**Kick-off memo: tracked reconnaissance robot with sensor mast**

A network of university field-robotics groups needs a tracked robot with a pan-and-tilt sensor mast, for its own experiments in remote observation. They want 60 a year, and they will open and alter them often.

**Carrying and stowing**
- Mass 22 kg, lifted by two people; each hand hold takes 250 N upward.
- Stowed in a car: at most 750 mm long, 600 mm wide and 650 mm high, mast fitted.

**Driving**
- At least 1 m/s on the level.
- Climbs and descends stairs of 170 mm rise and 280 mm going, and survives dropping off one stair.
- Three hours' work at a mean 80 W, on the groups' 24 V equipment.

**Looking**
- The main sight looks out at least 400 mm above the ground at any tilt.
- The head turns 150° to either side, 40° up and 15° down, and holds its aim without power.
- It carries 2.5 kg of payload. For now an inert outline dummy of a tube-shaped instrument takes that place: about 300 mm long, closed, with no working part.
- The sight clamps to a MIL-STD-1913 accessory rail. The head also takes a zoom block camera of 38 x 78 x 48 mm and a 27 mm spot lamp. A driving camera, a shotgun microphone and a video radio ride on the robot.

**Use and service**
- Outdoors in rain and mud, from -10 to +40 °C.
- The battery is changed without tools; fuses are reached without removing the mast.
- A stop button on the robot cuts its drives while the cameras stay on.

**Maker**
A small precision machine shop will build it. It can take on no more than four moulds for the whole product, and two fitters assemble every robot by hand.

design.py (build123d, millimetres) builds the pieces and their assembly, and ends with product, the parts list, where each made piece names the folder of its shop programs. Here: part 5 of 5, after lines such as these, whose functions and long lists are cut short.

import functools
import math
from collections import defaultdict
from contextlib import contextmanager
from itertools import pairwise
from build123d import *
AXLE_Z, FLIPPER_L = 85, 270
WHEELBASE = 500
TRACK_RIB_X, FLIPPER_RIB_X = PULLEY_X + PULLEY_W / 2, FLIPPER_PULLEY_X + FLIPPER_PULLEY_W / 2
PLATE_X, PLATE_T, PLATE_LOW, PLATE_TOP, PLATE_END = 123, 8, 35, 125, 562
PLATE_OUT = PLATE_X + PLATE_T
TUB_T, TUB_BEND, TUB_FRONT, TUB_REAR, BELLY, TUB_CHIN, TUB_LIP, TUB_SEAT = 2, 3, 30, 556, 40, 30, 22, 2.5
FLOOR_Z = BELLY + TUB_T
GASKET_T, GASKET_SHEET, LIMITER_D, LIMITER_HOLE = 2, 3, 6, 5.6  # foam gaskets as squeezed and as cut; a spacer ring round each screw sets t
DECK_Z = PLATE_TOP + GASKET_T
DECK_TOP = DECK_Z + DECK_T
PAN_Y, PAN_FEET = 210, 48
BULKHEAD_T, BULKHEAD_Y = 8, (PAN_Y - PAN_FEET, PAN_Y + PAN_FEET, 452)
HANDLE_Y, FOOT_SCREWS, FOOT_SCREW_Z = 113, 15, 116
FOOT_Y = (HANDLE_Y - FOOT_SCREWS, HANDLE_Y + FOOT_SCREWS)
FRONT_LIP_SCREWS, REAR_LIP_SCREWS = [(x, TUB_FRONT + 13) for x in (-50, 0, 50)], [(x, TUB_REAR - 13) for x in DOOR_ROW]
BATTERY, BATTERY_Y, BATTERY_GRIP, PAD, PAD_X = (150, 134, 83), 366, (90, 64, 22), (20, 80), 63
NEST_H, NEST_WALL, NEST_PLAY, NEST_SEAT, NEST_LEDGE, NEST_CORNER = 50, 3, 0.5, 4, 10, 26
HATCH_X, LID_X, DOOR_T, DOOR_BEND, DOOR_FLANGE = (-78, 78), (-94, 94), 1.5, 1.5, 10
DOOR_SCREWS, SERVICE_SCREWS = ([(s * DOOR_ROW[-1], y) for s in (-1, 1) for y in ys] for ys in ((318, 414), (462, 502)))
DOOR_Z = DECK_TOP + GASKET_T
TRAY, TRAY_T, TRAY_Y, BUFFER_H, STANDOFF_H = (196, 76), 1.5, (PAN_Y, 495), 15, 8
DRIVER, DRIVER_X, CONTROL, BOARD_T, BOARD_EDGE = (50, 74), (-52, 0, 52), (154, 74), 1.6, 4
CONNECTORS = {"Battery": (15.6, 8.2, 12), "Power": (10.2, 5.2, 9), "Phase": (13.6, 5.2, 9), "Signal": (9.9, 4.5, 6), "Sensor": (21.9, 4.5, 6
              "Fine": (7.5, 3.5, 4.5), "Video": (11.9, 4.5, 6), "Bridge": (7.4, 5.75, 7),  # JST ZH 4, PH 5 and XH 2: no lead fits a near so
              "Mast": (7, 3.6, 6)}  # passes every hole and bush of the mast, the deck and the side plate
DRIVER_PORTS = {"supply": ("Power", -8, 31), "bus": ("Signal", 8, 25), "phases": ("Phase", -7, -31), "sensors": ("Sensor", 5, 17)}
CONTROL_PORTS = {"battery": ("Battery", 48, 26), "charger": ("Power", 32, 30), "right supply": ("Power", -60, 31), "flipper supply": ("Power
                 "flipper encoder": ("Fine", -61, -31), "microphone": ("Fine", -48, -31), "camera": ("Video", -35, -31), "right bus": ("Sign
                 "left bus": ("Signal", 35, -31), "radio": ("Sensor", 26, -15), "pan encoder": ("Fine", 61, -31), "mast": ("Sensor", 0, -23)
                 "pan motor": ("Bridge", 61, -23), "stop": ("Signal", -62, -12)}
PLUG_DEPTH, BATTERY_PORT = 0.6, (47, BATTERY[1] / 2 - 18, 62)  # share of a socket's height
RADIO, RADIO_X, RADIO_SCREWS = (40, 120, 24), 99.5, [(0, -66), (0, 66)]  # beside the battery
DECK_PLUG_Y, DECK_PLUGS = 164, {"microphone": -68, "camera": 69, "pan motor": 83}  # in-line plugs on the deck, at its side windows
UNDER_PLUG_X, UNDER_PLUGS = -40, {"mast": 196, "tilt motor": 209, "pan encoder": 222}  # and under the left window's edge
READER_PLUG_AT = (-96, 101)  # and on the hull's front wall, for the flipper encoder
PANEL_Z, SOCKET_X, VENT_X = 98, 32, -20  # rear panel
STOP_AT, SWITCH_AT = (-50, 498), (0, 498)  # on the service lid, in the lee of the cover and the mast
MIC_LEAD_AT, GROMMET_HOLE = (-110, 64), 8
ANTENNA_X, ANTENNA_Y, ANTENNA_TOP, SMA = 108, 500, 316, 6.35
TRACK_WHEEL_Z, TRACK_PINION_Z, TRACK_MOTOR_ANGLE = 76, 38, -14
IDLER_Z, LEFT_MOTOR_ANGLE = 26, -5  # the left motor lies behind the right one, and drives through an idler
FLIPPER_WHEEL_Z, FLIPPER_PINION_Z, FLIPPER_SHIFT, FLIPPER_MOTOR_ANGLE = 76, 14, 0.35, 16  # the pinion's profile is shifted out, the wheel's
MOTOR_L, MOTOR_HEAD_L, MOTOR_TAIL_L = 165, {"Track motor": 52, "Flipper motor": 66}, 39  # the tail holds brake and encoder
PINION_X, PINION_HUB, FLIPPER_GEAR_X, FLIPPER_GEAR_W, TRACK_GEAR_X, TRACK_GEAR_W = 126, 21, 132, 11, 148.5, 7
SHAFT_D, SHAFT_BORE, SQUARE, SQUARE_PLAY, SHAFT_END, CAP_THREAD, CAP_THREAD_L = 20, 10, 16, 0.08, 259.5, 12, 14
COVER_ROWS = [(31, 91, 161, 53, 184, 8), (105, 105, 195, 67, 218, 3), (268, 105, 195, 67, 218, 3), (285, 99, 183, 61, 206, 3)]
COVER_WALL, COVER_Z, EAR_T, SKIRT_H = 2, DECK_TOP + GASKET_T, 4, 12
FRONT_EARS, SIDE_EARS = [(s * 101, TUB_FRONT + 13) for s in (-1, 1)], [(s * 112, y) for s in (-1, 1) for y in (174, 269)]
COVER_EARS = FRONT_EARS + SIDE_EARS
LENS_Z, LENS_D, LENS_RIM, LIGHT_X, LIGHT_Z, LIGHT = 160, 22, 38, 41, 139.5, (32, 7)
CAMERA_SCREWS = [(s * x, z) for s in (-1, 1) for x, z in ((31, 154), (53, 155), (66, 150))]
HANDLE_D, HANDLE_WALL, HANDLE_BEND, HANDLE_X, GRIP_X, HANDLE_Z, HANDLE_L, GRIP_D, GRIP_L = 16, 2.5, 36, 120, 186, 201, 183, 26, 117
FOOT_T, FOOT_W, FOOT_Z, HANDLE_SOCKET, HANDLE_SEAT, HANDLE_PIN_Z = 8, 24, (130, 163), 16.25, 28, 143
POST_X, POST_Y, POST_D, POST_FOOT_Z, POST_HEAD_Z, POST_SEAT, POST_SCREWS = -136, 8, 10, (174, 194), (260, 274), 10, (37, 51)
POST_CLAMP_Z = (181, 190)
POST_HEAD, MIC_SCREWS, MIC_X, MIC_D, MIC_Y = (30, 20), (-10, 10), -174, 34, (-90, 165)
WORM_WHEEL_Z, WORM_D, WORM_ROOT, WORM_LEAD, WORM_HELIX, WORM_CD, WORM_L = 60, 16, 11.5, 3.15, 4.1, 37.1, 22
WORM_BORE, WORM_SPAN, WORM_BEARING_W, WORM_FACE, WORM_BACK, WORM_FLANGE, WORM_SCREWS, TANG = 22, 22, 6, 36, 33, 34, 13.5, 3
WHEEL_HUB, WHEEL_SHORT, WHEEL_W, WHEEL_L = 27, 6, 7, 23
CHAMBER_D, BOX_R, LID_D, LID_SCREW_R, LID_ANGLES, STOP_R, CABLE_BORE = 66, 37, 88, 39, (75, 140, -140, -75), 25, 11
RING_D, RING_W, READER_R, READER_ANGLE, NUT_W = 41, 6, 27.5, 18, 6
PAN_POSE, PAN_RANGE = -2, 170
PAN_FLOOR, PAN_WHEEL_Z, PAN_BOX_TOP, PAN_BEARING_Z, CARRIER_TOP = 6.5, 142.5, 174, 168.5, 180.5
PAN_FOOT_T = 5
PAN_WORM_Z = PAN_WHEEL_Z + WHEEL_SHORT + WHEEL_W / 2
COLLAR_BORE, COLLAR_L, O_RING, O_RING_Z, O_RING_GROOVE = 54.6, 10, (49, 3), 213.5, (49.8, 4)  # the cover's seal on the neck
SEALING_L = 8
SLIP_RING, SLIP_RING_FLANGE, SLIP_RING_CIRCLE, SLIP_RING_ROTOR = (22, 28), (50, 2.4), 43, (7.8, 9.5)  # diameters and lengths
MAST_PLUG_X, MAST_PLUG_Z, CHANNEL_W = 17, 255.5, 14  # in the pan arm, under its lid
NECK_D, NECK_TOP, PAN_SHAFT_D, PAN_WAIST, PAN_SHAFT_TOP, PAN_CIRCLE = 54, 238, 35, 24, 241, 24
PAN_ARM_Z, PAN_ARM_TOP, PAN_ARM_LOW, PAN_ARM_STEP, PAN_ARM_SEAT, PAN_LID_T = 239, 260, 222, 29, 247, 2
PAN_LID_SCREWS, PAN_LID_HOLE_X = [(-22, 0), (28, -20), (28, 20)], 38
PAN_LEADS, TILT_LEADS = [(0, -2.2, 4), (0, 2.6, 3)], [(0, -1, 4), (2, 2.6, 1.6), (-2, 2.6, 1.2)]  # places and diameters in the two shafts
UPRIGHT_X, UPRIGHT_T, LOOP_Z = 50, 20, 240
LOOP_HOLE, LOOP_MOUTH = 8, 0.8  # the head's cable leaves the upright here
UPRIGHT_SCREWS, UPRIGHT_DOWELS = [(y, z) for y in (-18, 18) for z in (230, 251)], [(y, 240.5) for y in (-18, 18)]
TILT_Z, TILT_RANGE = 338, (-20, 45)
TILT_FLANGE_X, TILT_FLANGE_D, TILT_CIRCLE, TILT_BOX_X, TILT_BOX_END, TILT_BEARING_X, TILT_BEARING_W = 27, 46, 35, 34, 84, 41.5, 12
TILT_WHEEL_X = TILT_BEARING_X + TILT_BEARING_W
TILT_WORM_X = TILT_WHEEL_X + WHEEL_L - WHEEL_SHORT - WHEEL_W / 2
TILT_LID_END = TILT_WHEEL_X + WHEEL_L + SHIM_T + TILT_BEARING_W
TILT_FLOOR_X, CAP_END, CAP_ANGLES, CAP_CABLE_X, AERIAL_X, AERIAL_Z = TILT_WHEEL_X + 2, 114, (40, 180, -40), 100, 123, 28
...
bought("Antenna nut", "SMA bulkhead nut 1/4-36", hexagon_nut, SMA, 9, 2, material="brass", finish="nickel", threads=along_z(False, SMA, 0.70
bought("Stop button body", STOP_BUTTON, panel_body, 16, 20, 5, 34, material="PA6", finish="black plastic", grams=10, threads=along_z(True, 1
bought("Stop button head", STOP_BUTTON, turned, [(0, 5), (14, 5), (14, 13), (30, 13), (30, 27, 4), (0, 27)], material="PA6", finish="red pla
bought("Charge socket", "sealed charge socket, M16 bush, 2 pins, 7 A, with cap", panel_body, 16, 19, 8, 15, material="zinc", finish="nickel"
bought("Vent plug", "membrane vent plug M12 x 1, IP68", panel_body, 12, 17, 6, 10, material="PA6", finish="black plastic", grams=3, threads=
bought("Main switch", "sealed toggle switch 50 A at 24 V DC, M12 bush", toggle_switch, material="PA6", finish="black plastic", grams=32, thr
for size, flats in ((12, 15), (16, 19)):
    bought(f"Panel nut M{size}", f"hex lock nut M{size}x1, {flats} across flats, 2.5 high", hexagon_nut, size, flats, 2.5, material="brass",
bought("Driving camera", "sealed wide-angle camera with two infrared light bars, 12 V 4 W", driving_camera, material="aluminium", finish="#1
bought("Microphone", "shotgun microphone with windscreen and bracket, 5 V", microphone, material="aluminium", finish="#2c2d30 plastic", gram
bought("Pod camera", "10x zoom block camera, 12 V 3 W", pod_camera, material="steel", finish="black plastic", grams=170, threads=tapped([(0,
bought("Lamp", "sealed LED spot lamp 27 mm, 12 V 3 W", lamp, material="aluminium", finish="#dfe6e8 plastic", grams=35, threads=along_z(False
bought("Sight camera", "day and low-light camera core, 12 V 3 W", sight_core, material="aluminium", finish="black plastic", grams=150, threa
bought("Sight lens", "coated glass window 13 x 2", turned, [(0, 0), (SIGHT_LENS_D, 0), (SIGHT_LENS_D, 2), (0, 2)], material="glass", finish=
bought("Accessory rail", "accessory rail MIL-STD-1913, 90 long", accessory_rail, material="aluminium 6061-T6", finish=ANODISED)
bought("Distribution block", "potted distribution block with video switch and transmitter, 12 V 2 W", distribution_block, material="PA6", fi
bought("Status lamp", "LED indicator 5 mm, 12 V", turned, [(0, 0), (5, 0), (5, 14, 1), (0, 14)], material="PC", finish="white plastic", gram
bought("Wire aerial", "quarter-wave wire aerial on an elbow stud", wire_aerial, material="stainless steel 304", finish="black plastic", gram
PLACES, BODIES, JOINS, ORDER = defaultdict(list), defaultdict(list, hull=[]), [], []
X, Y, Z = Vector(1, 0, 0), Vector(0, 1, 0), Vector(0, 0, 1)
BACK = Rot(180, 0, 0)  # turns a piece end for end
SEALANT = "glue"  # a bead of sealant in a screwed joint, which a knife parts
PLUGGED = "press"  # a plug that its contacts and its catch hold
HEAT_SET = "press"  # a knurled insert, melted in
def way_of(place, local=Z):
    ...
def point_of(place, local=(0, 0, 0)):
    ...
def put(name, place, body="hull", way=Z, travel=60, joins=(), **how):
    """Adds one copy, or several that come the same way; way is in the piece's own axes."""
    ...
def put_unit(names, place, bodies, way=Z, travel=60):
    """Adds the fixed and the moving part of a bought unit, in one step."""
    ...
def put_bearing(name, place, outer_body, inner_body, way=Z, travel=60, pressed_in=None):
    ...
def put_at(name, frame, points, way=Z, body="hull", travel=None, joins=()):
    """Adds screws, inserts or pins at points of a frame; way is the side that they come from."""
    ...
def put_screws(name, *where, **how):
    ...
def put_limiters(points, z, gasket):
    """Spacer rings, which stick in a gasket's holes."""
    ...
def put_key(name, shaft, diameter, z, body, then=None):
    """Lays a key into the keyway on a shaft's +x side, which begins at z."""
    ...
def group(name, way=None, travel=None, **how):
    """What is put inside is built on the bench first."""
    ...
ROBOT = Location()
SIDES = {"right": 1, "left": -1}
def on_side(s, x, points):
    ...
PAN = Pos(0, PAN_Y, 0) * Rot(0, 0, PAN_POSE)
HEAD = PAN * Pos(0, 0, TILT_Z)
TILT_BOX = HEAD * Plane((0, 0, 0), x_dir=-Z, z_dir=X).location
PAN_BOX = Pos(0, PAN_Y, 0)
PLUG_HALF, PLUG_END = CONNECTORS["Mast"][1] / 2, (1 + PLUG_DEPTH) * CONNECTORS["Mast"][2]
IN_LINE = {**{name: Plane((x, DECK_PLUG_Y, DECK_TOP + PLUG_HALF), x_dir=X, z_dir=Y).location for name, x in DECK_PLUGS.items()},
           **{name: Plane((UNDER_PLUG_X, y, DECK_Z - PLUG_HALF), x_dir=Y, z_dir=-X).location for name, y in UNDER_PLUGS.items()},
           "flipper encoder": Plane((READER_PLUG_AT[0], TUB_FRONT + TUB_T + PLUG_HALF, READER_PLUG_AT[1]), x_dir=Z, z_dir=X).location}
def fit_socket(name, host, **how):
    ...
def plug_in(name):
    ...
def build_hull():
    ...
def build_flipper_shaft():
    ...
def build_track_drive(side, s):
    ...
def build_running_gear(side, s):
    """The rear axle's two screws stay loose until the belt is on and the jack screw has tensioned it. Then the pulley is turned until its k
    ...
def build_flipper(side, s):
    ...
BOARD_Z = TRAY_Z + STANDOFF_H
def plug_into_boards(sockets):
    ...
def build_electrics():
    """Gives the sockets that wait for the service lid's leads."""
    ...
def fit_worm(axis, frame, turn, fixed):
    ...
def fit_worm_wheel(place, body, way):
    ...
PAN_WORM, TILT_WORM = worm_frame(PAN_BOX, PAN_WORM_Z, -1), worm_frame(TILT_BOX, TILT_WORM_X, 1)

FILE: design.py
def build_pan():
    with group("pan drive", Z, 30):
        put("Pan housing", PAN_BOX * Pos(0, 0, DECK_TOP))
        put_bearing("Worm bearing", PAN_WORM * Pos(0, 0, -WORM_END), "hull", "pan worm", Z, 75)
        reader = PAN_BOX * Pos(0, 0, DECK_TOP + PAN_FLOOR) * Rot(0, 0, PAN_READER_ANGLE)
        put("Encoder reader", reader)
        put_screws("Button screw M3x10", reader, at_z(READER_SCREWS, RING_W))
        with group("pan spindle", Z, 60):
            shaft = put("Pan shaft", PAN * Pos(0, 0, PAN_SHAFT_Z), "mast")
            put_at("Dowel 3x10", PAN, at_z([PAN_DOWEL], PAN_SHAFT_TOP - 5.5), Z, "mast", joins=[(shaft, "press")])
            put_bearing("Pan bearing", PAN * Pos(0, 0, PAN_BEARING_Z), "hull", "mast", -Z)
            with group("pan carrier", -Z, 60):
                carrier = put("Pan carrier", PAN_BOX * Pos(0, 0, CARRIER_Z))
                put("Stop pin 4x10", PAN_BOX * Pos(STOP_R, 0, PAN_BEARING_Z) * BACK, joins=[(carrier, "press")])
            put("Pan spacer", PAN * Pos(0, 0, PAN_WHEEL_Z + WHEEL_L), "mast", -Z)
            put_key("Key 4x16", PAN, SHAFT_D, PAN_WHEEL_Z + WHEEL_KEY_Z, "mast", -40)
            fit_worm_wheel(PAN * Pos(0, 0, PAN_WHEEL_Z), "mast", -Z)
            put("Encoder ring", PAN * Pos(0, 0, PAN_NUT_Z), "mast", -Z)
            put("Shaft nut", PAN * Pos(0, 0, PAN_NUT_Z) * BACK, "mast", Z, 15)
            sleeve = put("Rotor sleeve", PAN * Pos(0, 0, PAN_SHAFT_Z + 1), "mast", -Z, 10, [(shaft, "press")])
        fit_worm("pan", PAN_WORM, WORM_WHEEL_Z * PAN_POSE, "hull")
        _, rotor = put_unit(("Slip ring stator", "Slip ring rotor"), PAN_BOX * Pos(0, 0, DECK_TOP), ("hull", "mast"), -Z, 20)
        JOINS.append([rotor, sleeve, "press"])
        put_at("Button screw M3x8, nylon patch", PAN_BOX, at_z(SLIP_RING_SCREWS, DECK_TOP - SLIP_RING_FLANGE[1]), -Z)
        neck = put("Pan neck", PAN_BOX * Pos(0, 0, NECK_Z), travel=80)
        put("O-ring", PAN_BOX * Pos(0, 0, O_RING_Z), travel=30, joins=[(neck, "snap")])  # stretched into its groove
        put("Axle seal", PAN_BOX * Pos(0, 0, NECK_TOP - 1) * BACK, way=-Z, joins=[(neck, "press")])
        put_screws("Cap screw M4x20", PAN_BOX, at_z(LID_SCREWS, CARRIER_TOP + NECK_FLANGE_T))
    put_screws("Button screw M4x10", PAN_BOX, at_z(PAN_KEEPERS, DECK_Z), -Z)


def build_deck():
    """For the driver boards and the radio, the mast is unplugged and unbolted under the pan lid; then cover and handles come off, six plugs are drawn at the deck's windows, and the deck lifts."""
    with group("deck gasket", Z, 40):
        gasket = put("Deck gasket", Pos(0, 0, DECK_Z - GASKET_SHEET))
        put_limiters(DECK_SCREWS, PLATE_TOP, gasket)
    with group("deck", Z, 40):
        deck = put("Deck", Pos(0, 0, DECK_Z))
        put_at("Clinch nut", ROBOT, at_z(SIDE_EARS + DOOR_SCREWS + SERVICE_SCREWS, DECK_Z), -Z, joins=[(deck, "press")])
        whips = [(s * ANTENNA_X, ANTENNA_Y) for s in (-1, 1)]
        put_at("Antenna", ROBOT, at_z(whips, DECK_TOP), travel=15)
        put_at("Antenna nut", ROBOT, at_z(whips, DECK_Z), -Z, travel=12)
        build_pan()
        for name in ("pan motor", "camera", *UNDER_PLUGS):
            fit_socket(name, deck)
    put_screws("Button screw M4x10", ROBOT, at_z(EDGE_SCREWS + FRONT_LIP_SCREWS, DECK_TOP))
    put_screws("Cap screw M5x16", PAN_BOX, at_z(PAN_EARS, DECK_TOP + PAN_FOOT_T))


def build_deck_fittings():
    """The handles go on before the cover: each comes down leaning inboard, and its flange is swung in under the belt."""
    for side, s in SIDES.items():
        leg, grip_end = Pos(s * HANDLE_X, HANDLE_Y, 0), Plane((s * GRIP_X, HANDLE_Y + HANDLE_L, HANDLE_Z), z_dir=Y).location
        foot = leg * Rot(0, 0, 90 - 90 * s)
        swing = {"at": [s * (2 * HANDLE_X - PLATE_OUT), HANDLE_Y, FOOT_Z[0]], "axis": [0, -s, 0], "angle": 45}
        with group(side + " handle", turn=swing, path=[[-16 * s, 0, 8], [0, 0, 60]]):
            tube = put(side.capitalize() + " handle", leg * Pos(0, 0, HANDLE_FOOT_Z))
            put("Handle grip", grip_end * Pos(0, 0, -GRIP_L), travel=GRIP_L + 5, joins=[(tube, "glue")])
            put("Tube plug", grip_end, travel=15, joins=[(tube, "press")])
            socket = put("Handle foot", foot, way=-Z, joins=[(tube, "glue")])
            put_at("Dowel 4x24", leg, [(0, -FOOT_W / 2, HANDLE_PIN_Z)], Y, joins=[(socket, "press")])
        put_screws("Cap screw M6x16", ROBOT, [(s * (PLATE_OUT + FOOT_T), y, FOOT_SCREW_Z) for y in FOOT_Y], X * s)
    post = Pos(POST_X, POST_Y, 0)
    put("Post foot", post * Plane((0, 0, AXLE_Z), x_dir=X, z_dir=-Y).location, way=X, travel=30)
    put_screws("Cap screw M4x12", ROBOT, [(POST_LEG_T - PLATE_X, POST_Y, AXLE_Z + z) for z in POST_SCREWS], X)
    put("Post", post * Pos(0, 0, POST_FOOT_Z[0] + 4))
    put("Post head", post * Pos(0, 0, POST_HEAD_Z[0]))
    put_screws("Button screw M4x6", post, [(-POST_D / 2 - 6, 0, z) for z in POST_CLAMP_Z], -X)  # their tips clamp the post
    put_screws("Set screw M4x5", post, [(0, POST_D / 2 + 5, POST_HEAD_Z[0] + POST_SEAT / 2)], Y)
    put("Microphone", post * Pos(0, 0, POST_HEAD_Z[1]))
    put_screws("Cap screw M4x12", post, [(x, 0, POST_HEAD_Z[1] + 4) for x in MIC_SCREWS])
    fit_socket("microphone", "Deck-1")  # it passes the deck's hole before the grommet goes in
    put_at("Grommet 3", ROBOT, at_z([MIC_LEAD_AT], DECK_Z), joins=[("Deck-1", "snap")])
    for name in (*DECK_PLUGS, *UNDER_PLUGS):
        plug_in(name)


def build_cover():
    """The camera is plugged in while the cover is held over the deck."""
    with group("cover gasket", Z, 130):
        put_limiters(COVER_EARS, DECK_TOP, put("Cover gasket", Pos(0, 0, COVER_Z - GASKET_SHEET)))
    with group("cover", Z, 130):
        nose = put("Cover nose", ROBOT)
        put("Cover hood", ROBOT, way=Y, travel=20, joins=[(nose, "glue")])
        front = COVER_ROWS[0][0]
        camera = put("Driving camera", Pos(0, front + COVER_WALL, 0), way=Y, travel=20, joins=[(nose, SEALANT)])
        put_screws("Button screw M3x6", ROBOT, at_y(CAMERA_SCREWS, front), -Y)
        put("Mast plug", Pos(0, front + COVER_WALL, 0) * CAMERA_PORT.location, travel=12, joins=[(camera, PLUGGED)])
    put_screws("Button screw M4x16", ROBOT, at_z(FRONT_EARS, COVER_Z + EAR_T))
    put_screws("Button screw M4x12", ROBOT, at_z(SIDE_EARS, COVER_Z + EAR_T))


MAST_PLUG_Y = (CHANNEL_W - CONNECTORS["Mast"][1]) / 2

def build_mast():
    put("Pan sealing insert", PAN * Pos(0, 0, PAN_SHAFT_TOP - SEALING_L), "mast", travel=10, joins=[("Pan shaft-1", "press")])
    put("Pan arm", PAN * Pos(0, 0, PAN_ARM_Z), "mast")
    put_screws("Cap screw M5x16", PAN, at_z(PAN_SCREWS, PAN_ARM_SEAT), Z, "mast")
    put_at("Dowel 4x12", PAN, at_x(UPRIGHT_DOWELS, UPRIGHT_X - 6), X, "mast", joins=[("Pan arm-1", "press")])
    for s in (-1, 1):  # the slip ring's leads end in these; the head's cable and the tilt motor's plug in
        place = PAN * Plane((MAST_PLUG_X, s * MAST_PLUG_Y, MAST_PLUG_Z), x_dir=Z, z_dir=X).location
        socket = put("Mast socket", place, "mast", X, 15, [("Pan arm-1", "glue")])
        put("Mast plug", place * Pos(0, 0, CONNECTORS["Mast"][2]), "mast", joins=[(socket, PLUGGED)], path=[way_of(place, Z * 5), [0, 0, 15]])
    with group("pan lid", Z, 20):
        lid = put("Pan lid", PAN * Pos(0, 0, PAN_ARM_TOP), "mast", joins=[("Pan arm-1", SEALANT)])
        put_at("Grommet 3", PAN, [(PAN_LID_HOLE_X, 0, PAN_ARM_TOP)], Z, "mast", joins=[(lid, "snap")])
    put_screws("Button screw M3x6", PAN, at_z(PAN_LID_SCREWS, PAN_ARM_TOP + PAN_LID_T), Z, "mast")
    along, out = (lambda x: TILT_BOX * Pos(0, 0, x)), way_of(TILT_BOX)
    with group("tilt drive", out, 40):
        upright = put("Upright", TILT_BOX, "mast", joins=[("Pan arm-1", SEALANT)])
        for x, y in TILT_STOPS:
            pin = put("Stop pin 4x10", TILT_BOX * Pos(x, y, TILT_FLOOR_X - 5), "mast", joins=[(upright, "press")])
            put("Stop buffer", TILT_BOX * Pos(x, y, TILT_FLOOR_X), "mast", joins=[(pin, "press")])
        for angle in BOSS_PLUGS:
            put_screws("Button screw M4x6", TILT_BOX * Rot(0, 0, angle), [(CRADLE_HUB_R, 0, BOSS_PLUG_X)], X, "mast")
        put_bearing("Worm bearing", TILT_WORM * Pos(0, 0, -WORM_END), "mast", "tilt worm", Z, 75)
        put_bearing("Tilt bearing", along(TILT_BEARING_X), "mast", "head", -Z)
        put("Tilt seal", along(TILT_BOX_X + 0.3), "mast", -Z, joins=[(upright, "press")])
        shaft = put("Tilt shaft", along(TILT_FLANGE_X), "head", -Z, 90)
        put_at("Dowel 3x10", TILT_BOX, at_z([TILT_DOWEL], TILT_BOX_X - 1.5), -Z, "head", joins=[(shaft, "press")])
        put_key("Key 4x16", TILT_BOX, SHAFT_D, TILT_WHEEL_X + WHEEL_KEY_Z, "head", 50)
        fit_worm_wheel(along(TILT_WHEEL_X + WHEEL_L) * BACK, "head", out)
        fit_worm("tilt", TILT_WORM, 0, "mast")
        JOINS.append(["Tilt motor case-1", upright, SEALANT])
        tilt_lid = put("Tilt lid", along(TILT_LID_X), "mast", joins=[(upright, SEALANT)])
        put_screws("Button screw M4x12", TILT_BOX, at_z(LID_SCREWS, TILT_LID_END), Z, "mast")
        put("Shim", along(TILT_WHEEL_X + WHEEL_L), "head")
        put_bearing("Tilt bearing", along(TILT_LID_END - TILT_BEARING_W), "mast", "head")
        put("Encoder ring", along(TILT_LID_END), "head")
        put("Shaft nut", along(TILT_NUT_X), "head", Z, 15)  # tightened on the solid stack of rings, hub and shim
        put("Cable bush", along(TILT_NUT_X + NUT_W), "head", Z, 80, [(shaft, "press")])
        put("Tilt sealing insert", along(TILT_FLANGE_X), "head", -Z, 10, [(shaft, "press")])
        reader = along(TILT_LID_END) * Rot(0, 0, TILT_READER_ANGLE)
        put("Encoder reader", reader, "mast")
        put_screws("Button screw M3x10", reader, at_z(READER_SCREWS, RING_W), Z, "mast")
        with group("tilt cap", out, 30):
            cap = put("Tilt cap", along(TILT_LID_END), "mast", joins=[(tilt_lid, SEALANT)])
            put_at("Grommet 4", TILT_BOX, [(CAP_CABLE_DROP, 9, CAP_CABLE_X)], Y, "mast", joins=[(cap, "snap")])
            put("Wire aerial", TILT_BOX * Pos(-AERIAL_Z, 0, AERIAL_X - 4), "mast", joins=[(cap, "glue")])
        put_screws("Button screw M3x6", TILT_BOX, at_z(CAP_SCREWS, TILT_LID_END + CAP_EAR_T), Z, "mast")
    put_screws("Cap screw M6x25", PAN, at_x(UPRIGHT_SCREWS, UPRIGHT_X + UPRIGHT_T - 6.5), X, "mast")
    put_at("Loop sealing insert", PAN, [(UPRIGHT_X + UPRIGHT_T - LOOP_MOUTH - SEALING_L, 0, LOOP_Z)], X, "mast", 12, [(upright, "press")])


def facing(frame, x, y, z, way=-Y):
    """A place for a flat piece that stands upright and looks along way."""
    return frame * Plane((x, y, z), x_dir=X if way == -Y else -X, z_dir=way).location


def put_inserts(size, frame, points, way, host):
    put_at(f"Insert M{size}", frame, points, way, "head", joins=[(host, HEAT_SET)])


SIGHT = HEAD * Pos(SIGHT_X, 0, 0)


def build_head():
    left, up = way_of(HEAD, -X), way_of(HEAD)
    with group("head", left, 120):
        put("Cradle", HEAD, "head")
        put("Accessory rail", SIGHT * Pos(0, 0, LEDGE_Z[1]), "head")
        put_screws("Button screw M4x10", SIGHT, [(0, y, LEDGE_Z[1] + 4) for y in RAIL_SCREWS], Z, "head")
        with group("sight", way_of(HEAD, Y), 120):
            housing = put("Sight housing", SIGHT, "head")
            put_inserts(3, SIGHT, at_y(SIGHT_SCREWS, SIGHT_Y[1]), Y, housing)
            put_inserts(4, SIGHT, [(19, SIGHT_CLAMP_Y, SIGHT_CLAMP_Z)], X, housing)
            put("Sight window", facing(SIGHT, 0, SIGHT_Y[0] + 5, SIGHT_WINDOW_Z), "head", joins=[(housing, "glue")])
            put("Sight lens", facing(SIGHT, 0, SIGHT_Y[0] + 3, SIGHT_LENS_Z), "head", joins=[(housing, "glue")])
            with group("sight camera", way_of(HEAD, Y), 110):
                lid = put("Sight lid", facing(SIGHT, 0, SIGHT_Y[1], 0, Y), "head", joins=[(housing, SEALANT)])
                put_at("Grommet 3", SIGHT, [(0, SIGHT_Y[1], SIGHT_LENS_Z)], Y, "head", joins=[(lid, "snap")])
                put("Sight camera", SIGHT, "head", -Y)
                put_screws("Button screw M3x6", SIGHT, [(0, SIGHT_Y[1] + SIGHT_LID_T, z) for z in SIGHT_CORE_SCREWS], Y, "head")
            put_screws("Button screw M3x6", SIGHT, at_y(SIGHT_SCREWS, SIGHT_Y[1] + SIGHT_LID_T), Y, "head")
        put_screws("Cap screw M4x10", SIGHT, [(RAIL_W / 2 + 10, SIGHT_CLAMP_Y, SIGHT_CLAMP_Z)], X, "head")
        put("Pod bridge", HEAD * Plane.YZ.offset(CRADLE_OUT).location, "head")
        with group("pod", way_of(HEAD, X), 30):
            shell = put("Pod shell", HEAD, "head")
            put_inserts(4, HEAD, at_x(BRIDGE_SCREWS, POD_X[0]), -X, shell)
            put_inserts(3, HEAD, at_y(POD_SCREWS, POD_Y[0]), -Y, shell)
            put_at("Grommet 3", HEAD, [(POD_MID[0], POD_Y[1] - 4, POD_MID[1])], Y, "head", joins=[(shell, "snap")])
            put("Lamp", facing(HEAD, LAMP_X, LAMP_Y[0] + LAMP_L + 2, 0), "head", joins=[(shell, SEALANT)])
            put_screws("Button screw M4x16", HEAD, [(LAMP_X, LAMP_Y[1], 0)], Y, "head")
            put("Pod camera", HEAD * Pos(POD_MID[0], 0, POD_Z[0] + POD_WALL), "head", -Y, 120)
            put_screws("Button screw M3x6", HEAD, [(POD_MID[0], y, POD_Z[0]) for y in POD_CAMERA_SCREWS], -Z, "head")
            front = put("Pod front", HEAD, "head", -Y, joins=[(shell, SEALANT)])
            put("Pod window", facing(HEAD, POD_MID[0], POD_Y[0] - POD_FRONT_T + 2, POD_MID[1]), "head", joins=[(front, "glue")])
            put_screws("Cap screw M3x10", HEAD, at_y(POD_SCREWS, POD_Y[0] - 4), -Y, "head")
        put_screws("Button screw M4x35", HEAD, at_x(BRIDGE_SCREWS, CRADLE_OUT - CRADLE_WEB), -X, "head")
        hub = put("Distribution block", HEAD * Pos(0, 0, BED_Z[0]), "head", -Z)
        put_screws("Countersunk screw M3x12", HEAD, at_z(BLOCK_SCREWS, BED_Z[1]), Z, "head")
        with group("dummy", left, 60):
            put("Dummy core", HEAD * Pos(0, CORE_Y, BED_Z[1]), "head")
            put("Dummy shell", HEAD, "head", Z, 70)
            put("Dummy peg", HEAD * Plane((-DUMMY_W / 2, *DUMMY_PIN), z_dir=-X).location, "head", Z, 15)
            put_screws("Cap screw M6x16", HEAD, [(-DUMMY_W / 2, CORE_SIDE_Y, DUMMY_PIN[1])], -X, "head")
        put_screws("Countersunk screw M6x25", HEAD, [(0, y, BED_Z[0]) for y in CORE_SCREWS], -Z, "head")
    put_screws("Cap screw M5x10", HEAD, at_x(HEAD_SCREWS, CRADLE_X), -X, "head")
    put("Mast plug", [HEAD * Pos(*at, BED_Z[0] - BLOCK[2]) * BACK for at in BLOCK_PORTS.values()], "head", Z, 20, [(hub, PLUGGED)])
    with group("junction box", way_of(HEAD, -Z), 30):
        box = put("Junction box", HEAD, "head", joins=[("Cradle-1", SEALANT)])
        put("Status lamp", facing(HEAD, LOBE_X + 7, LOBE_Y[0] + 13, LOBE_Z[1] - 12), "head", joins=[(box, "glue")])
        put("Lead seal", facing(HEAD, 0, BOX_Y[1], 0), "head", Y, joins=[(box, "glue")])
    put_screws("Cap screw M3x10", HEAD, at_z(BOX_SCREWS, BED_Z[0] - BOX_EAR_T), -Z, "head", 66)


def close_service_hatch(sockets):
    plug_into_boards(sockets)
    with group("service lid", Z, 40):
        gasket = put("Service gasket", Pos(0, 0, DOOR_Z - GASKET_SHEET))
        put_limiters(SERVICE_SCREWS + REAR_LIP_SCREWS, DECK_TOP, gasket)
        put("Service lid", Pos(0, 0, DOOR_Z), joins=[(gasket, "glue")])
        put_unit(("Stop button body", "Stop button head"), Pos(*STOP_AT, DOOR_Z + DOOR_T), ("hull", "hull"))
        put_at("Panel nut M16", ROBOT, at_z([STOP_AT], DOOR_Z), -Z, travel=36)
        put("Main switch", Pos(*SWITCH_AT, DOOR_Z), way=-Z, travel=30)
        put_at("Panel nut M12", ROBOT, at_z([SWITCH_AT], DOOR_Z + DOOR_T), travel=30)
    put_screws("Button screw M4x10", ROBOT, at_z(SERVICE_SCREWS, DOOR_Z + DOOR_T))
    put_screws("Button screw M4x12", ROBOT, at_z(REAR_LIP_SCREWS, DOOR_Z + DOOR_T))


def load_battery():
    """The pack is changed without tools, and the electronics stay covered."""
    bay = Pos(0, BATTERY_Y, FLOOR_Z + NEST_SEAT)
    pack = put("Battery", bay, travel=125)
    put("Battery plug", bay * Plane(BATTERY_PORT, x_dir=X, z_dir=Y).location, joins=[(pack, PLUGGED)], path=[[0, 8, 0], [0, 0, 40]])
    with group("battery door", Z, 45):
        gasket = put("Door gasket", Pos(0, 0, DOOR_Z - GASKET_SHEET))
        put_limiters(DOOR_SCREWS, DECK_TOP, gasket)
        door = put("Battery door", Pos(0, 0, DOOR_Z), joins=[(gasket, "glue")])
        put("Battery pad", [Pos(s * PAD_X, BATTERY_Y, DOOR_Z - GASKET_SHEET) for s in (-1, 1)], way=-Z, joins=[(door, "glue")])
    put_at("Thumb screw", ROBOT, at_z(DOOR_SCREWS, DOOR_Z + DOOR_T), travel=45)


def lay_out():
    build_hull()
    build_flipper_shaft()
    for side, s in SIDES.items():
        build_track_drive(side, s)
        build_running_gear(side, s)
        build_flipper(side, s)
    lid_sockets = build_electrics()
    build_deck()
    build_deck_fittings()
    build_cover()
    build_mast()
    build_head()
    close_service_hatch(lid_sockets)
    load_battery()


def copies(name):
    piece = SHAPES[name]()
    return [place * piece for place in PLACES[name]]


def hinge(name, on, moves, at, axis, **more):
    return {"name": name, "type": "hinge", "on": on, "moves": moves, "at": list(at), "axis": list(axis), **more}


def running_joints(side, s):
    x = s * TRACK_RIB_X
    return [hinge(side + " track", "hull", side + " drive", (x, 0, AXLE_Z), X),
            hinge(side + " motor", "hull", side + " motor", *on_side(s, PLATE_X, [TRACK_MOTOR_AT[side]]), X),
            hinge(side + " rear pulley", "hull", side + " rear pulley", (x, WHEELBASE, AXLE_Z), X),
            hinge(side + " tip idler", "flipper", side + " tip idler", (s * FLIPPER_RIB_X, -FLIPPER_L, AXLE_Z), X)]


def spur_pair(follows, drive, teeth, driving_teeth, *between):
    return {"follows": follows, "drive": drive, "ratio": -driving_teeth / teeth, "between": list(between)}


def belt_couples(side, n):
    return [{"follows": side + " rear pulley", "drive": side + " track", "between": [f"Rear pulley-{n}", f"Main pulley-{n}"], "belt": f"Main track-{n}"},
            {"follows": side + " tip idler", "drive": side + " track", "between": [f"Tip idler-{n}", f"Flipper pulley-{n}"], "belt": f"Flipper track-{n}"}]


# ================================================================ Cables


def cable(diameter, *runs, finish="black rubber"):
    """Runs are (body, corners); the cable goes straight between the corners and rounds them at three diameters or more."""
    points = [(body, Vector(p)) for body, corners in runs for p in corners]
    ways = [(b - a).normalized() for (_, a), (_, b) in zip(points, points[1:])]
    through = [(*points[0], ways[0])]
    for (body, corner), before, after in zip(points[1:], ways, ways[1:]):
        back = 3.1 * diameter * math.tan(math.radians(before.get_angle(after)) / 2)
        through += [(body, corner - before * back, before), (body, corner + after * back, after)] if back > 0.5 else [(body, corner, after)]
    through.append((*points[-1], ways[-1]))
    return {"d": diameter, "finish": finish, "through": [[body, [round(v, 2) for v in at], [round(v, 3) for v in way]] for body, at, way in through]}


def plug_top(port, x0, y0):
    kind, x, y = port
    return Vector(x0 + x, y0 + y, BOARD_Z + BOARD_T + (1 + PLUG_DEPTH) * CONNECTORS[kind][2])


def control(name):
    return plug_top(CONTROL_PORTS[name], 0, TRAY_Y[1])


def driver(name, k):
    return plug_top(DRIVER_PORTS[name], DRIVER_X[k], TRAY_Y[0])


def lane(start, x, z, y):
    """From a plug up to height z, across to the hull's side and along it to y."""
    return [start, (start.X, start.Y, z), (x, start.Y, z), (x, y, z)]


def lane_to(start, x, z, end):
    """The same, and on across to a point over or under the end."""
    end = Vector(end)
    return [*lane(start, x, z, end.Y), (end.X, end.Y, z), end]


def in_frame(frame, *points):
    return [point_of(frame, p) for p in points]


def motor_lead(diameter, start, heading, level, end):
    """From a motor's rear cap through the first bulkhead to its driver."""
    reach = (level - start[2]) / heading[2] if heading[2] else 16
    return cable(diameter, ("hull", [start, Vector(start) + Vector(heading) * reach, (end.X, BULKHEAD_Y[0] - 10, level), (end.X, end.Y, level), end]))


def drive_cables():
    """Each track motor's tail lies across the middle of the hull, and its driver on that side."""
    cables, (fy, fz), tail = [], polar(19, 0, FLIPPER_MOTOR_AT), PLATE_X - MOTOR_L
    for k, name, x, z, bus_x, bus_z in ((0, "right", -96, 104, -88, 98), (1, "flipper", -84, 112, 88, 98), (2, "left", 82, 106, 94, 94)):
        cables += [cable(5, ("hull", lane_to(control(name + " supply"), x, z, driver("supply", k))), finish="red rubber"),
                   cable(3, ("hull", lane_to(control(name + " bus"), bus_x, bus_z, driver("bus", k))), finish="grey rubber")]
    for side, s in SIDES.items():
        y, z = polar(19, 65, TRACK_MOTOR_AT[side])
        cables += [motor_lead(d, (s * (tail + x), y, AXLE_Z + z), (0, *polar(1, 65)), level, driver(port, 1 - s)) for d, x, port, level in ((5, 6, "phases", 112), (4, 14, "sensors", 104))]
    return cables + [motor_lead(d, (tail + x, fy, AXLE_Z + fz), (0, 1, 0), level, driver(port, 1)) for d, x, port, level in ((5, 23, "phases", 107), (4, 32, "sensors", 97.5))]

def supply_cables():
    """The leads of the main switch and the stop button lie in loops, so that the service lid is held 100 clear while they are plugged."""
    pack = Vector(0, BATTERY_Y + PLUG_DEPTH * CONNECTORS["Battery"][2], FLOOR_Z + NEST_SEAT) + Vector(BATTERY_PORT)
    inlet, switch, charger, stop = control("battery"), Vector(SWITCH_AT[0] + 15, SWITCH_AT[1], DOOR_Z - 16), control("charger"), control("stop")
    plus, minus, button_z = inlet + X * 3.6, inlet - X * 3.6, DOOR_Z + DOOR_T - 34
    return [cable(4.4, ("hull", [pack + X * 3.6, (pack.X + 3.6, 466, pack.Z), (98, 466, pack.Z), (98, switch.Y - 4, switch.Z), switch - Y * 4]), finish="red rubber"),
            cable(4.4, ("hull", [switch + Y * 4, (98, switch.Y + 4, switch.Z), (98, 535, 112), (plus.X, plus.Y, 112), plus]), finish="red rubber"),
            cable(4.4, ("hull", [pack - X * 3.6, (pack.X - 3.6, 470, pack.Z), (minus.X, minus.Y, 101), minus])),
            cable(4, ("hull", [(SOCKET_X, TUB_REAR - 15, PANEL_Z), (charger.X, charger.Y, PANEL_Z), charger])),
            cable(3, ("hull", [(*STOP_AT, button_z), (*STOP_AT, 88), (-102, STOP_AT[1] + 18, 88), (-102, stop.Y, 88), (stop.X, stop.Y, 88), stop]), finish="yellow rubber")]


def to_plug(diameter, name, x, z, y, *more):
    """From the control board along the hull's side as far as y, and on to the in-line plug of that name."""
    return cable(diameter, ("hull", [*lane(control(name), x, z, y), *more, *in_frame(IN_LINE[name], (0, 0, PLUG_END + 12), (0, 0, PLUG_END))]))


def from_socket(diameter, name, *corners):
    return cable(diameter, ("hull", [*in_frame(IN_LINE[name], (0, 0, 0), (0, 0, -8)), *corners]))


def hull_cables():
    """The camera's lead lies in a loop, for the cover's lift."""
    hole_y, hole_z, plug_z = READER_LEAD_AT[0], AXLE_Z + READER_LEAD_AT[1], READER_PLUG_AT[1]
    (ry, rz), (px, py), (hx, hy) = polar(26, FLIPPER_READER_ANGLE + READER_ANGLE + 9), polar(26, PAN_READER_ANGLE - READER_ANGLE - 9, (0, PAN_Y)), PAN_LEAD_AT
    reader_x, reader_z, radio_y, coax_z = -PLATE_OUT - RING_W / 2, DECK_TOP + PAN_FLOOR + RING_W / 2, BATTERY_Y + RADIO[1] / 2, FLOOR_Z + 14
    (mic_x, camera_x, motor_x), encoder_y, on_deck = DECK_PLUGS.values(), UNDER_PLUGS["pan encoder"], DECK_TOP + PLUG_HALF
    behind, motor_y, camera_y = POST_Y + 17, PAN_Y - WORM_FACE - WORM_MOTOR_L + 10, COVER_ROWS[0][0] + COVER_WALL + CAMERA_L + PLUG_DEPTH * CONNECTORS["Mast"][2]

    def to_antenna(s):
        return [(s * 104, 480, coax_z), (s * ANTENNA_X, ANTENNA_Y, coax_z), (s * ANTENNA_X, ANTENNA_Y, DECK_TOP - 10)]

    return [to_plug(2.5, "flipper encoder", -83, 90, 200, (-83, 175, plug_z), (-83, 140, plug_z)),
            from_socket(2.5, "flipper encoder", (-112, hole_y, hole_z), (reader_x, hole_y, hole_z), (reader_x, ry, AXLE_Z + rz)),
            to_plug(2.5, "pan encoder", -100, 86, encoder_y, (-84, encoder_y, 86)),
            from_socket(2.5, "pan encoder", (-29, encoder_y, 106), (hx, PAN_Y + hy, 106), (hx, PAN_Y + hy, reader_z), (px, py, reader_z)),
            to_plug(3, "pan motor", 104, 112, 232, (motor_x, 206, 118)),
            from_socket(3, "pan motor", (motor_x, motor_y, PAN_WORM_Z), (WORM_CD + 13, motor_y, PAN_WORM_Z)),
            to_plug(3, "camera", 88, 114, 232, (camera_x, 206, 118)),
            from_socket(3, "camera", (camera_x, 122, 178), (-20, 122, 178), (-85, 122, LENS_Z), (-85, 88, LENS_Z), (0, 88, LENS_Z), (0, camera_y, LENS_Z)),
            to_plug(3, "microphone", -104, 94, 214, (mic_x - 10, 202, 110)),
            from_socket(3, "microphone", (mic_x, 120, on_deck), (mic_x, MIC_LEAD_AT[1], 108), (*MIC_LEAD_AT, 108), (*MIC_LEAD_AT, 178), (POST_X, behind, 204), (POST_X, behind, 277), (MIC_X + MIC_D / 2, behind, 277)),
            cable(3, ("hull", [*lane(control("radio"), 88, 90, radio_y + 26), (88, radio_y + 12, coax_z + 5), (88, radio_y, coax_z + 5)])),
            cable(3, ("hull", [(104, radio_y, coax_z), *to_antenna(1)])),
            cable(3, ("hull", [(96, radio_y, coax_z), (96, radio_y + 17, coax_z), (-104, radio_y + 17, coax_z), *to_antenna(-1)]))]


def mast_cables():
    """The mast's two cables pass the slip ring and are plugged in the pan arm; the head's cable loops round the upright and twists in the tilt shaft."""
    outside, shaft_end, cap_x, lamp_z = UPRIGHT_X + UPRIGHT_T, TILT_NUT_X + NUT_W, CAP_CABLE_X, LOBE_Z[1] - 12
    plug_x, plug_y, plug_z, port_z = MAST_PLUG_X + PLUG_END, MAST_PLUG_Y, MAST_PLUG_Z, BED_Z[0] - BLOCK[2] - PLUG_DEPTH * CONNECTORS["Mast"][2]
    motor_y, motor_z, pod_z = WORM_FACE + WORM_MOTOR_L - 10, TILT_Z - WORM_CD - 13, POD_MID[1]
    cap_z, loop = TILT_Z - CAP_CABLE_DROP, [(outside + 30, 0, LOOP_Z), (outside + 45, 0, 248), (outside + 45, 0, 266), (outside + 32, 2, 277), (outside + 4, 10, 280), (outside + 6, 44, 279)]

    def out_of_box(name):
        """From a plug under the distribution block through the lead seal."""
        (x, z, _), port = BOX_LEADS[name], BLOCK_PORTS[name]
        return [(*port, port_z), (*port, z), (x, BOX_Y[1] - LEAD_SEAL[2] - 4, z), (x, BOX_Y[1] + 6, z)]

    def into_box(name, lead):
        y, z, _ = lead
        return ("head", in_frame(HEAD, (CRADLE_X, y, z), (BOX_LEADS[name][0], y, z), *reversed(out_of_box(name))))

    def through_slip_ring(port, x, z, lead):
        _, y, diameter = lead
        side = math.copysign(plug_y, y)
        return [to_plug(diameter, port, x, z, UNDER_PLUGS[port]),
                from_socket(diameter, port, (-SLIP_RING[0] / 2 - 9, PAN_Y + y, 114), (-SLIP_RING[0] / 2, PAN_Y + y, 114)),
                cable(diameter, ("mast", in_frame(PAN, (0, y, DECK_TOP + SLIP_RING_ROTOR[1]), (0, y, plug_z), (MAST_PLUG_X, side, plug_z))))]

    return [*through_slip_ring("mast", -92, 116, PAN_LEADS[0]), *through_slip_ring("tilt motor", -102, 112, PAN_LEADS[1]),
            cable(4, ("mast", in_frame(PAN, (plug_x, -plug_y, plug_z), (36, -plug_y, plug_z), (43, 0, LOOP_Z), *loop, (cap_x, 50, cap_z), (cap_x, -4, cap_z), (112, 0, TILT_Z - 1))), into_box("mast", TILT_LEADS[0])),
            cable(3, ("mast", in_frame(PAN, (plug_x, plug_y, plug_z), (PAN_LID_HOLE_X, 0, plug_z - 4), (PAN_LID_HOLE_X, 0, 275), (PAN_LID_HOLE_X, motor_y - 30, 275), (TILT_WORM_X, motor_y, 275), (TILT_WORM_X, motor_y, motor_z)))),
            cable(1.6, ("mast", in_frame(HEAD, (TILT_NUT_X, 2, 26), (shaft_end + 3, 2, 26), (shaft_end + 4, 2, 2.6))), into_box("encoder", TILT_LEADS[1])),
            cable(1.2, ("mast", in_frame(HEAD, (AERIAL_X - 12, 0, AERIAL_Z), (shaft_end + 3, 0, AERIAL_Z), (shaft_end + 4, -2, 2.6))), into_box("aerial", TILT_LEADS[2])),
            cable(3, ("head", in_frame(HEAD, *out_of_box("pod"), (5, 45, -18), (27, 74, 0), (27, 74, pod_z), (POD_MID[0], 74, pod_z), (POD_MID[0], POD_CAMERA_Y + POD_CAMERA[1], pod_z)))),
            cable(3, ("head", in_frame(HEAD, *out_of_box("sight"), (-7, 56, -22), (21, 82, 6), (21, 82, 110), (SIGHT_X, 60, SIGHT_LENS_Z), (SIGHT_X, SIGHT_Y[1] - 25, SIGHT_LENS_Z)))),
            cable(3, ("head", in_frame(HEAD, (LAMP_X, POD_CAMERA_Y, POD_Z[0] + 9), (LAMP_X, -68, POD_Z[0] + 9), (LAMP_X, -68, LAMP_D / 2)))),
            cable(1.6, ("head", in_frame(HEAD, (LOBE_X + 7, LOBE_Y[0] + 13, lamp_z), (LOBE_X + 7, -45, lamp_z), (-28, -45, -20), (-28, BLOCK_PORTS["status"][1], -20), (*BLOCK_PORTS["status"], -20), (*BLOCK_PORTS["status"], port_z))))]


# Supply rails
#   24 V battery, 11 Ah, 45 A with all peaks at once: 50 A main switch, to the control board and its 50 A fuse
#   24 V charger, 4 A: the charge socket joins behind them by a 5 A fuse and a 15 A diode, so the switch is on for charging; the controller senses it and stays disarmed
#   24 V drives, 43 A: through the 50 A contactor, which closes once 47 ohms have precharged the rail; the stop button's first contact feeds coil and precharge
#     the precharge has a transistor, which the controller turns on for 0.5 s at most, and a resettable fuse of 0.14 A
#     fuses of 20 A for each track and of 10 A for the flippers
#   24 V enable, 2 A fuse, and 24 V mast, 5 A fuse: from the drives' rail through a transistor that the stop button's second contact turns off
#   12 V, 2.5 A, and 5 V, 1 A: converters on the control board behind a 3 A fuse, ahead of the contactor, so that the cameras stay on
# Loads and inputs
#   track motors, 15 A peak, and flipper motor, 8 A peak: each from its motor driver board, by a phase cable of 3 x 1.5 mm2
#   their Hall sensors, encoders and brakes (24 V enable, 0.4 A): the same board, by a sensor cable of 10 cores; the brakes close without power
#   motor driver boards: supply cable of 2 x 1.5 mm2 from the control board, and bus cable with CAN and 24 V enable for gate drivers and logic
#   pan motor, limited to 2 A, and tilt motor, to 1.1 A: bridges on the control board, by a cable each; the tilt motor's passes two ways of the slip ring
#   flipper encoder and pan encoder, 5 V: the control board's RS-485 line, by a cable each
#   tilt encoder, pod camera with its lamp, sight camera, status lamp and wire aerial: the distribution block, fed with 12 V and RS-485 by the mast cable over ten ways of the slip ring
#   driving camera, 12 V, microphone, 5 V, and radio, 12 V: the control board, by a cable each; two coaxial cables lead from the radio to the antennas
#   stop button: two contacts, by one cable to the control board. There is no fan
CABLES = supply_cables() + drive_cables() + hull_cables() + mast_cables()

if __name__ == "__main__":
    lay_out()
    assembly = Compound(children=[
        *copies("Hull tub"),  # Hull tub
        *copies("Clinch nut"),  # Clinch nut
        *copies("Button screw M4x6, thread lock"),  # Button screw M4x6, thread lock
        *copies("Clinch stud"),  # Clinch stud
        *copies("Blind standoff"),  # Blind standoff
        *copies("Bulkhead"),  # Bulkhead
        *copies("Bonded seal"),  # Bonded seal
        *copies("Button screw M4x12, thread lock"),  # Button screw M4x12, thread lock
        *copies("Right side plate"),  # Right side plate
        *copies("Dowel 4x12"),  # Dowel 4x12
        *copies("Track motor case"),  # Track motor case
        *copies("Track motor shaft"),  # Track motor shaft
        *copies("Key 4x16"),  # Key 4x16
        *copies("Pinion bush"),  # Pinion bush
        *copies("Flipper motor case"),  # Flipper motor case
        *copies("Flipper motor shaft"),  # Flipper motor shaft
        *copies("Flipper pinion"),  # Flipper pinion
        *copies("Cross tube"),  # Cross tube
        *copies("Tie bar"),  # Tie bar
        *copies("Countersunk screw M4x16, thread lock"),  # Countersunk screw M4x16, thread lock
        *copies("Cap screw M5x16, thread lock"),  # Cap screw M5x16, thread lock
        *copies("Left side plate"),  # Left side plate
        *copies("Idler pin"),  # Idler pin
        *copies("Thick washer M5"),  # Thick washer M5
        *copies("Button screw M5x16, thread lock"),  # Button screw M5x16, thread lock
        *copies("Idler gear"),  # Idler gear
        *copies("Idler bearing outer ring"),  # Idler bearing outer ring
        *copies("Idler bearing inner ring"),  # Idler bearing inner ring
        *copies("Flipper shaft"),  # Flipper shaft
        *copies("Key 5x32"),  # Key 5x32
        *copies("Clutch hub"),  # Clutch hub
        *copies("Clutch plunger"),  # Clutch plunger
        *copies("Flipper wheel"),  # Flipper wheel
        *copies("Thrust washer"),  # Thrust washer
        *copies("Circlip 20"),  # Circlip 20
        *copies("Clutch ring"),  # Clutch ring
        *copies("Disc spring"),  # Disc spring
        *copies("Support washer"),  # Support washer
        *copies("Clutch sleeve"),  # Clutch sleeve
        *copies("Clutch nut"),  # Clutch nut
        *copies("Encoder ring"),  # Encoder ring
        *copies("Encoder reader"),  # Encoder reader
        *copies("Button screw M3x10, thread lock"),  # Button screw M3x10, thread lock
        *copies("Mast socket"),  # Mast socket
        *copies("Grommet 3"),  # Grommet 3
        *copies("Track pinion"),  # Track pinion
        *copies("Set screw M4x5, thread lock"),  # Set screw M4x5, thread lock
        *copies("Axle housing"),  # Axle housing
        *copies("Axle bearing outer ring"),  # Axle bearing outer ring
        *copies("Axle bearing inner ring"),  # Axle bearing inner ring
        *copies("Axle seal"),  # Axle seal
        *copies("Hollow axle"),  # Hollow axle
        *copies("Needle bearing cup"),  # Needle bearing cup
        *copies("Needle bearing needles"),  # Needle bearing needles
        *copies("Shaft seal"),  # Shaft seal
        *copies("Key 4x10"),  # Key 4x10
        *copies("Gear case"),  # Gear case
        *copies("Outer bush"),  # Outer bush
        *copies("Countersunk screw M4x12, thread lock"),  # Countersunk screw M4x12, thread lock
        *copies("Track wheel"),  # Track wheel
        *copies("Circlip 30"),  # Circlip 30
        *copies("Button screw M4x35, thread lock"),  # Button screw M4x35, thread lock
        *copies("Jack block"),  # Jack block
        *copies("Washer M4"),  # Washer M4
        *copies("Cap screw M4x16, thread lock"),  # Cap screw M4x16, thread lock
        *copies("Rear axle"),  # Rear axle
        *copies("Washer M6"),  # Washer M6
        *copies("Cap screw M6x16, thread lock"),  # Cap screw M6x16, thread lock
        *copies("Set screw M5x35, thread lock"),  # Set screw M5x35, thread lock
        *copies("Rear hub"),  # Rear hub
        *copies("Rear bearing outer ring"),  # Rear bearing outer ring
        *copies("Rear bearing inner ring"),  # Rear bearing inner ring
        *copies("Circlip 15"),  # Circlip 15
        *copies("Nose shoe"),  # Nose shoe
        *copies("Inner skid"),  # Inner skid
        *copies("Button screw M4x16, thread lock"),  # Button screw M4x16, thread lock
        *copies("Skid spacer"),  # Skid spacer
        *copies("Track skid"),  # Track skid
        *copies("Skid ring"),  # Skid ring
        *copies("Outer skid"),  # Outer skid
        *copies("Cap screw M5x80, thread lock"),  # Cap screw M5x80, thread lock
        *copies("Main pulley"),  # Main pulley
        *copies("Bolt sleeve"),  # Bolt sleeve
        *copies("Rear pulley"),  # Rear pulley
        *copies("Clamp ring"),  # Clamp ring
        *copies("Wide main ply"),  # Wide main ply
        *copies("Main ply"),  # Main ply
        *copies("Main track"),  # Main track
        *copies("Flipper pulley"),  # Flipper pulley
        *copies("Cap screw M5x20, thread lock"),  # Cap screw M5x20, thread lock
        *copies("Flipper arm"),  # Flipper arm
        *copies("Flipper skid"),  # Flipper skid
        *copies("Button screw M4x20, thread lock"),  # Button screw M4x20, thread lock
        *copies("Tip pin"),  # Tip pin
        *copies("Hexagon bolt M5x25, thread lock"),  # Hexagon bolt M5x25, thread lock
        *copies("Tip idler"),  # Tip idler
        *copies("Tip bearing outer ring"),  # Tip bearing outer ring
        *copies("Tip bearing inner ring"),  # Tip bearing inner ring
        *copies("Circlip 12"),  # Circlip 12
        *copies("Arm cap"),  # Arm cap
        *copies("Flipper ply"),  # Flipper ply
        *copies("Flipper track"),  # Flipper track
        *copies("Left gear case"),  # Left gear case
        *copies("Buffer mount"),  # Buffer mount
        *copies("Board tray"),  # Board tray
        *copies("Standoff"),  # Standoff
        *copies("Motor driver board"),  # Motor driver board
        *copies("Power socket"),  # Power socket
        *copies("Signal socket"),  # Signal socket
        *copies("Phase socket"),  # Phase socket
        *copies("Sensor socket"),  # Sensor socket
        *copies("Button screw M3x6, thread lock"),  # Button screw M3x6, thread lock
        *copies("Control board"),  # Control board
        *copies("Battery socket"),  # Battery socket
        *copies("Fine socket"),  # Fine socket
        *copies("Video socket"),  # Video socket
        *copies("Bridge socket"),  # Bridge socket
        *copies("Radio"),  # Radio
        *copies("Charge socket"),  # Charge socket
        *copies("Vent plug"),  # Vent plug
        *copies("Panel nut M16"),  # Panel nut M16
        *copies("Panel nut M12"),  # Panel nut M12
        *copies("Power plug"),  # Power plug
        *copies("Signal plug"),  # Signal plug
        *copies("Phase plug"),  # Phase plug
        *copies("Sensor plug"),  # Sensor plug
        *copies("Fine plug"),  # Fine plug
        *copies("Video plug"),  # Video plug
        *copies("Bridge plug"),  # Bridge plug
        *copies("Mast plug"),  # Mast plug
        *copies("Battery nest"),  # Battery nest
        *copies("Deck gasket"),  # Deck gasket
        *copies("Spacer ring"),  # Spacer ring
        *copies("Deck"),  # Deck
        *copies("Antenna"),  # Antenna
        *copies("Antenna nut"),  # Antenna nut
        *copies("Pan housing"),  # Pan housing
        *copies("Worm bearing outer ring"),  # Worm bearing outer ring
        *copies("Worm bearing inner ring"),  # Worm bearing inner ring
        *copies("Pan shaft"),  # Pan shaft
        *copies("Dowel 3x10"),  # Dowel 3x10
        *copies("Pan bearing outer ring"),  # Pan bearing outer ring
        *copies("Pan bearing inner ring"),  # Pan bearing inner ring
        *copies("Pan carrier"),  # Pan carrier
        *copies("Stop pin 4x10"),  # Stop pin 4x10
        *copies("Pan spacer"),  # Pan spacer
        *copies("Slip hub"),  # Slip hub
        *copies("Worm wheel"),  # Worm wheel
        *copies("Slip spring"),  # Slip spring
        *copies("Circlip 28"),  # Circlip 28
        *copies("Shaft nut"),  # Shaft nut
        *copies("Rotor sleeve"),  # Rotor sleeve
        *copies("Worm"),  # Worm
        *copies("Pan motor case"),  # Pan motor case
        *copies("Pan motor shaft"),  # Pan motor shaft
        *copies("Cap screw M3x10, thread lock"),  # Cap screw M3x10, thread lock
        *copies("Slip ring stator"),  # Slip ring stator
        *copies("Slip ring rotor"),  # Slip ring rotor
        *copies("Button screw M3x8, nylon patch"),  # Button screw M3x8, nylon patch
        *copies("Pan neck"),  # Pan neck
        *copies("O-ring"),  # O-ring
        *copies("Cap screw M4x20, thread lock"),  # Cap screw M4x20, thread lock
        *copies("Button screw M4x10, thread lock"),  # Button screw M4x10, thread lock
        *copies("Right handle"),  # Right handle
        *copies("Handle grip"),  # Handle grip
        *copies("Tube plug"),  # Tube plug
        *copies("Handle foot"),  # Handle foot
        *copies("Dowel 4x24"),  # Dowel 4x24
        *copies("Left handle"),  # Left handle
        *copies("Post foot"),  # Post foot
        *copies("Cap screw M4x12, thread lock"),  # Cap screw M4x12, thread lock
        *copies("Post"),  # Post
        *copies("Post head"),  # Post head
        *copies("Microphone"),  # Microphone
        *copies("Cover gasket"),  # Cover gasket
        *copies("Cover nose"),  # Cover nose
        *copies("Cover hood"),  # Cover hood
        *copies("Driving camera"),  # Driving camera
        *copies("Pan sealing insert"),  # Pan sealing insert
        *copies("Pan arm"),  # Pan arm
        *copies("Pan lid"),  # Pan lid
        *copies("Upright"),  # Upright
        *copies("Stop buffer"),  # Stop buffer
        *copies("Tilt bearing outer ring"),  # Tilt bearing outer ring
        *copies("Tilt bearing inner ring"),  # Tilt bearing inner ring
        *copies("Tilt seal"),  # Tilt seal
        *copies("Tilt shaft"),  # Tilt shaft
        *copies("Tilt motor case"),  # Tilt motor case
        *copies("Tilt motor shaft"),  # Tilt motor shaft
        *copies("Tilt lid"),  # Tilt lid
        *copies("Shim"),  # Shim
        *copies("Cable bush"),  # Cable bush
        *copies("Tilt sealing insert"),  # Tilt sealing insert
        *copies("Tilt cap"),  # Tilt cap
        *copies("Grommet 4"),  # Grommet 4
        *copies("Wire aerial"),  # Wire aerial
        *copies("Cap screw M6x25, thread lock"),  # Cap screw M6x25, thread lock
        *copies("Loop sealing insert"),  # Loop sealing insert
        *copies("Cradle"),  # Cradle
        *copies("Accessory rail"),  # Accessory rail
        *copies("Sight housing"),  # Sight housing
        *copies("Insert M3"),  # Insert M3
        *copies("Insert M4"),  # Insert M4
        *copies("Sight window"),  # Sight window
        *copies("Sight lens"),  # Sight lens
        *copies("Sight lid"),  # Sight lid
        *copies("Sight camera"),  # Sight camera
        *copies("Cap screw M4x10, thread lock"),  # Cap screw M4x10, thread lock
        *copies("Pod bridge"),  # Pod bridge
        *copies("Pod shell"),  # Pod shell
        *copies("Lamp"),  # Lamp
        *copies("Pod camera"),  # Pod camera
        *copies("Pod front"),  # Pod front
        *copies("Pod window"),  # Pod window
        *copies("Distribution block"),  # Distribution block
        *copies("Countersunk screw M3x12, thread lock"),  # Countersunk screw M3x12, thread lock
        *copies("Dummy core"),  # Dummy core
        *copies("Dummy shell"),  # Dummy shell
        *copies("Dummy peg"),  # Dummy peg
        *copies("Countersunk screw M6x25, thread lock"),  # Countersunk screw M6x25, thread lock
        *copies("Cap screw M5x10, thread lock"),  # Cap screw M5x10, thread lock
        *copies("Junction box"),  # Junction box
        *copies("Status lamp"),  # Status lamp
        *copies("Lead seal"),  # Lead seal
        *copies("Battery plug"),  # Battery plug
        *copies("Service gasket"),  # Service gasket
        *copies("Service lid"),  # Service lid
        *copies("Stop button body"),  # Stop button body
        *copies("Stop button head"),  # Stop button head
        *copies("Main switch"),  # Main switch
        *copies("Battery"),  # Battery
        *copies("Door gasket"),  # Door gasket
        *copies("Battery door"),  # Battery door
        *copies("Battery pad"),  # Battery pad
        *copies("Thumb screw"),  # Thumb screw
    ])

    product = {
        "name": "Tracked reconnaissance robot with flippers and pan-tilt sensor mast",
        "yearly": 60,
        "pieces": PIECES,
        "bodies": BODIES,
        "joins": JOINS,

        "joints": [
            hinge("flippers", "hull", "flipper", (0, 0, AXLE_Z), -X),
            hinge("flipper motor", "hull", "flipper motor", (PLATE_X, FLIPPER_MOTOR_AT[0], AXLE_Z + FLIPPER_MOTOR_AT[1]), -X),
            *running_joints("right", 1),
            *running_joints("left", -1),
            hinge("left idler", "hull", "left idler", *on_side(-1, TRACK_GEAR_X, [IDLER_AT]), X),
            hinge("pan", "hull", "mast", (0, PAN_Y, PAN_BEARING_Z + 5), Z, range=[-PAN_RANGE - PAN_POSE, PAN_RANGE - PAN_POSE]),
            hinge("pan worm", "hull", "pan worm", point_of(PAN_WORM), way_of(PAN_WORM)),
            hinge("tilt", "mast", "head", point_of(HEAD, (TILT_WORM_X, 0, 0)), way_of(HEAD, -X), range=list(TILT_RANGE)),
            hinge("tilt worm", "mast", "tilt worm", point_of(TILT_WORM), way_of(TILT_WORM)),
        ],
        "couples": [
            spur_pair("right motor", "right track", TRACK_PINION_Z, TRACK_WHEEL_Z, "Track pinion-1", "Track wheel-1"),
            spur_pair("left idler", "left track", IDLER_Z, TRACK_WHEEL_Z, "Idler gear-1", "Track wheel-2"),
            spur_pair("left motor", "left idler", TRACK_PINION_Z, IDLER_Z, "Track pinion-2", "Idler gear-1"),
            spur_pair("flipper motor", "flippers", FLIPPER_PINION_Z, FLIPPER_WHEEL_Z, "Flipper pinion-1", "Flipper wheel-1"),
            *belt_couples("right", 1),
            *belt_couples("left", 2),
            {"follows": "pan worm", "drive": "pan", "ratio": WORM_WHEEL_Z, "between": ["Worm-1", "Worm wheel-1"]},
            {"follows": "tilt worm", "drive": "tilt", "ratio": WORM_WHEEL_Z, "between": ["Worm-2", "Worm wheel-2"]},
        ],
        "drives": [
            *({"joint": side + " track", "by": [f"Track motor case-{n}", f"Track motor shaft-{n}"], "rated": 7, "peak": 15, "speed": 900, "brake": True} for n, side in enumerate(SIDES, 1)),
            {"joint": "flippers", "by": ["Flipper motor case-1", "Flipper motor shaft-1"], "rated": 60, "peak": 100, "speed": 40, "brake": True},
            {"joint": "pan", "by": ["Pan motor case-1", "Pan motor shaft-1"], "rated": 8, "peak": 14, "speed": 60},
            {"joint": "tilt", "by": ["Tilt motor case-1", "Tilt motor shaft-1"], "rated": 8, "peak": 16, "speed": 30},
        ],
        "tools": [{"on": "Cradle-1", "at": point_of(HEAD, (0, 0, BED_Z[1])), "payload_kg": 2.5}],
        "cables": CABLES,
        "order": ORDER,
        "show": [
            {"move": {"flippers": 50, "right track": 180, "left track": 180}, "seconds": 1.5},
            {"move": {"pan": 90, "tilt": 40}, "seconds": 1.5},
            {"move": {"pan": -90, "tilt": -15, "flippers": 150}, "seconds": 2},
            {"move": {"pan": 0, "tilt": 0, "flippers": 0, "right track": 540, "left track": 540}, "seconds": 2},
        ],
        "spec": {"grams": 22000, "volts": 24, "watts": 80, "run_hours": 3, "use": "outdoor",
                 "loads": [{"on": f"{side.capitalize()} handle-1", "newtons": 250, "way": [0, 0, 1], "at": [s * GRIP_X, PAN_Y, HANDLE_Z]} for side, s in SIDES.items()]},
    }
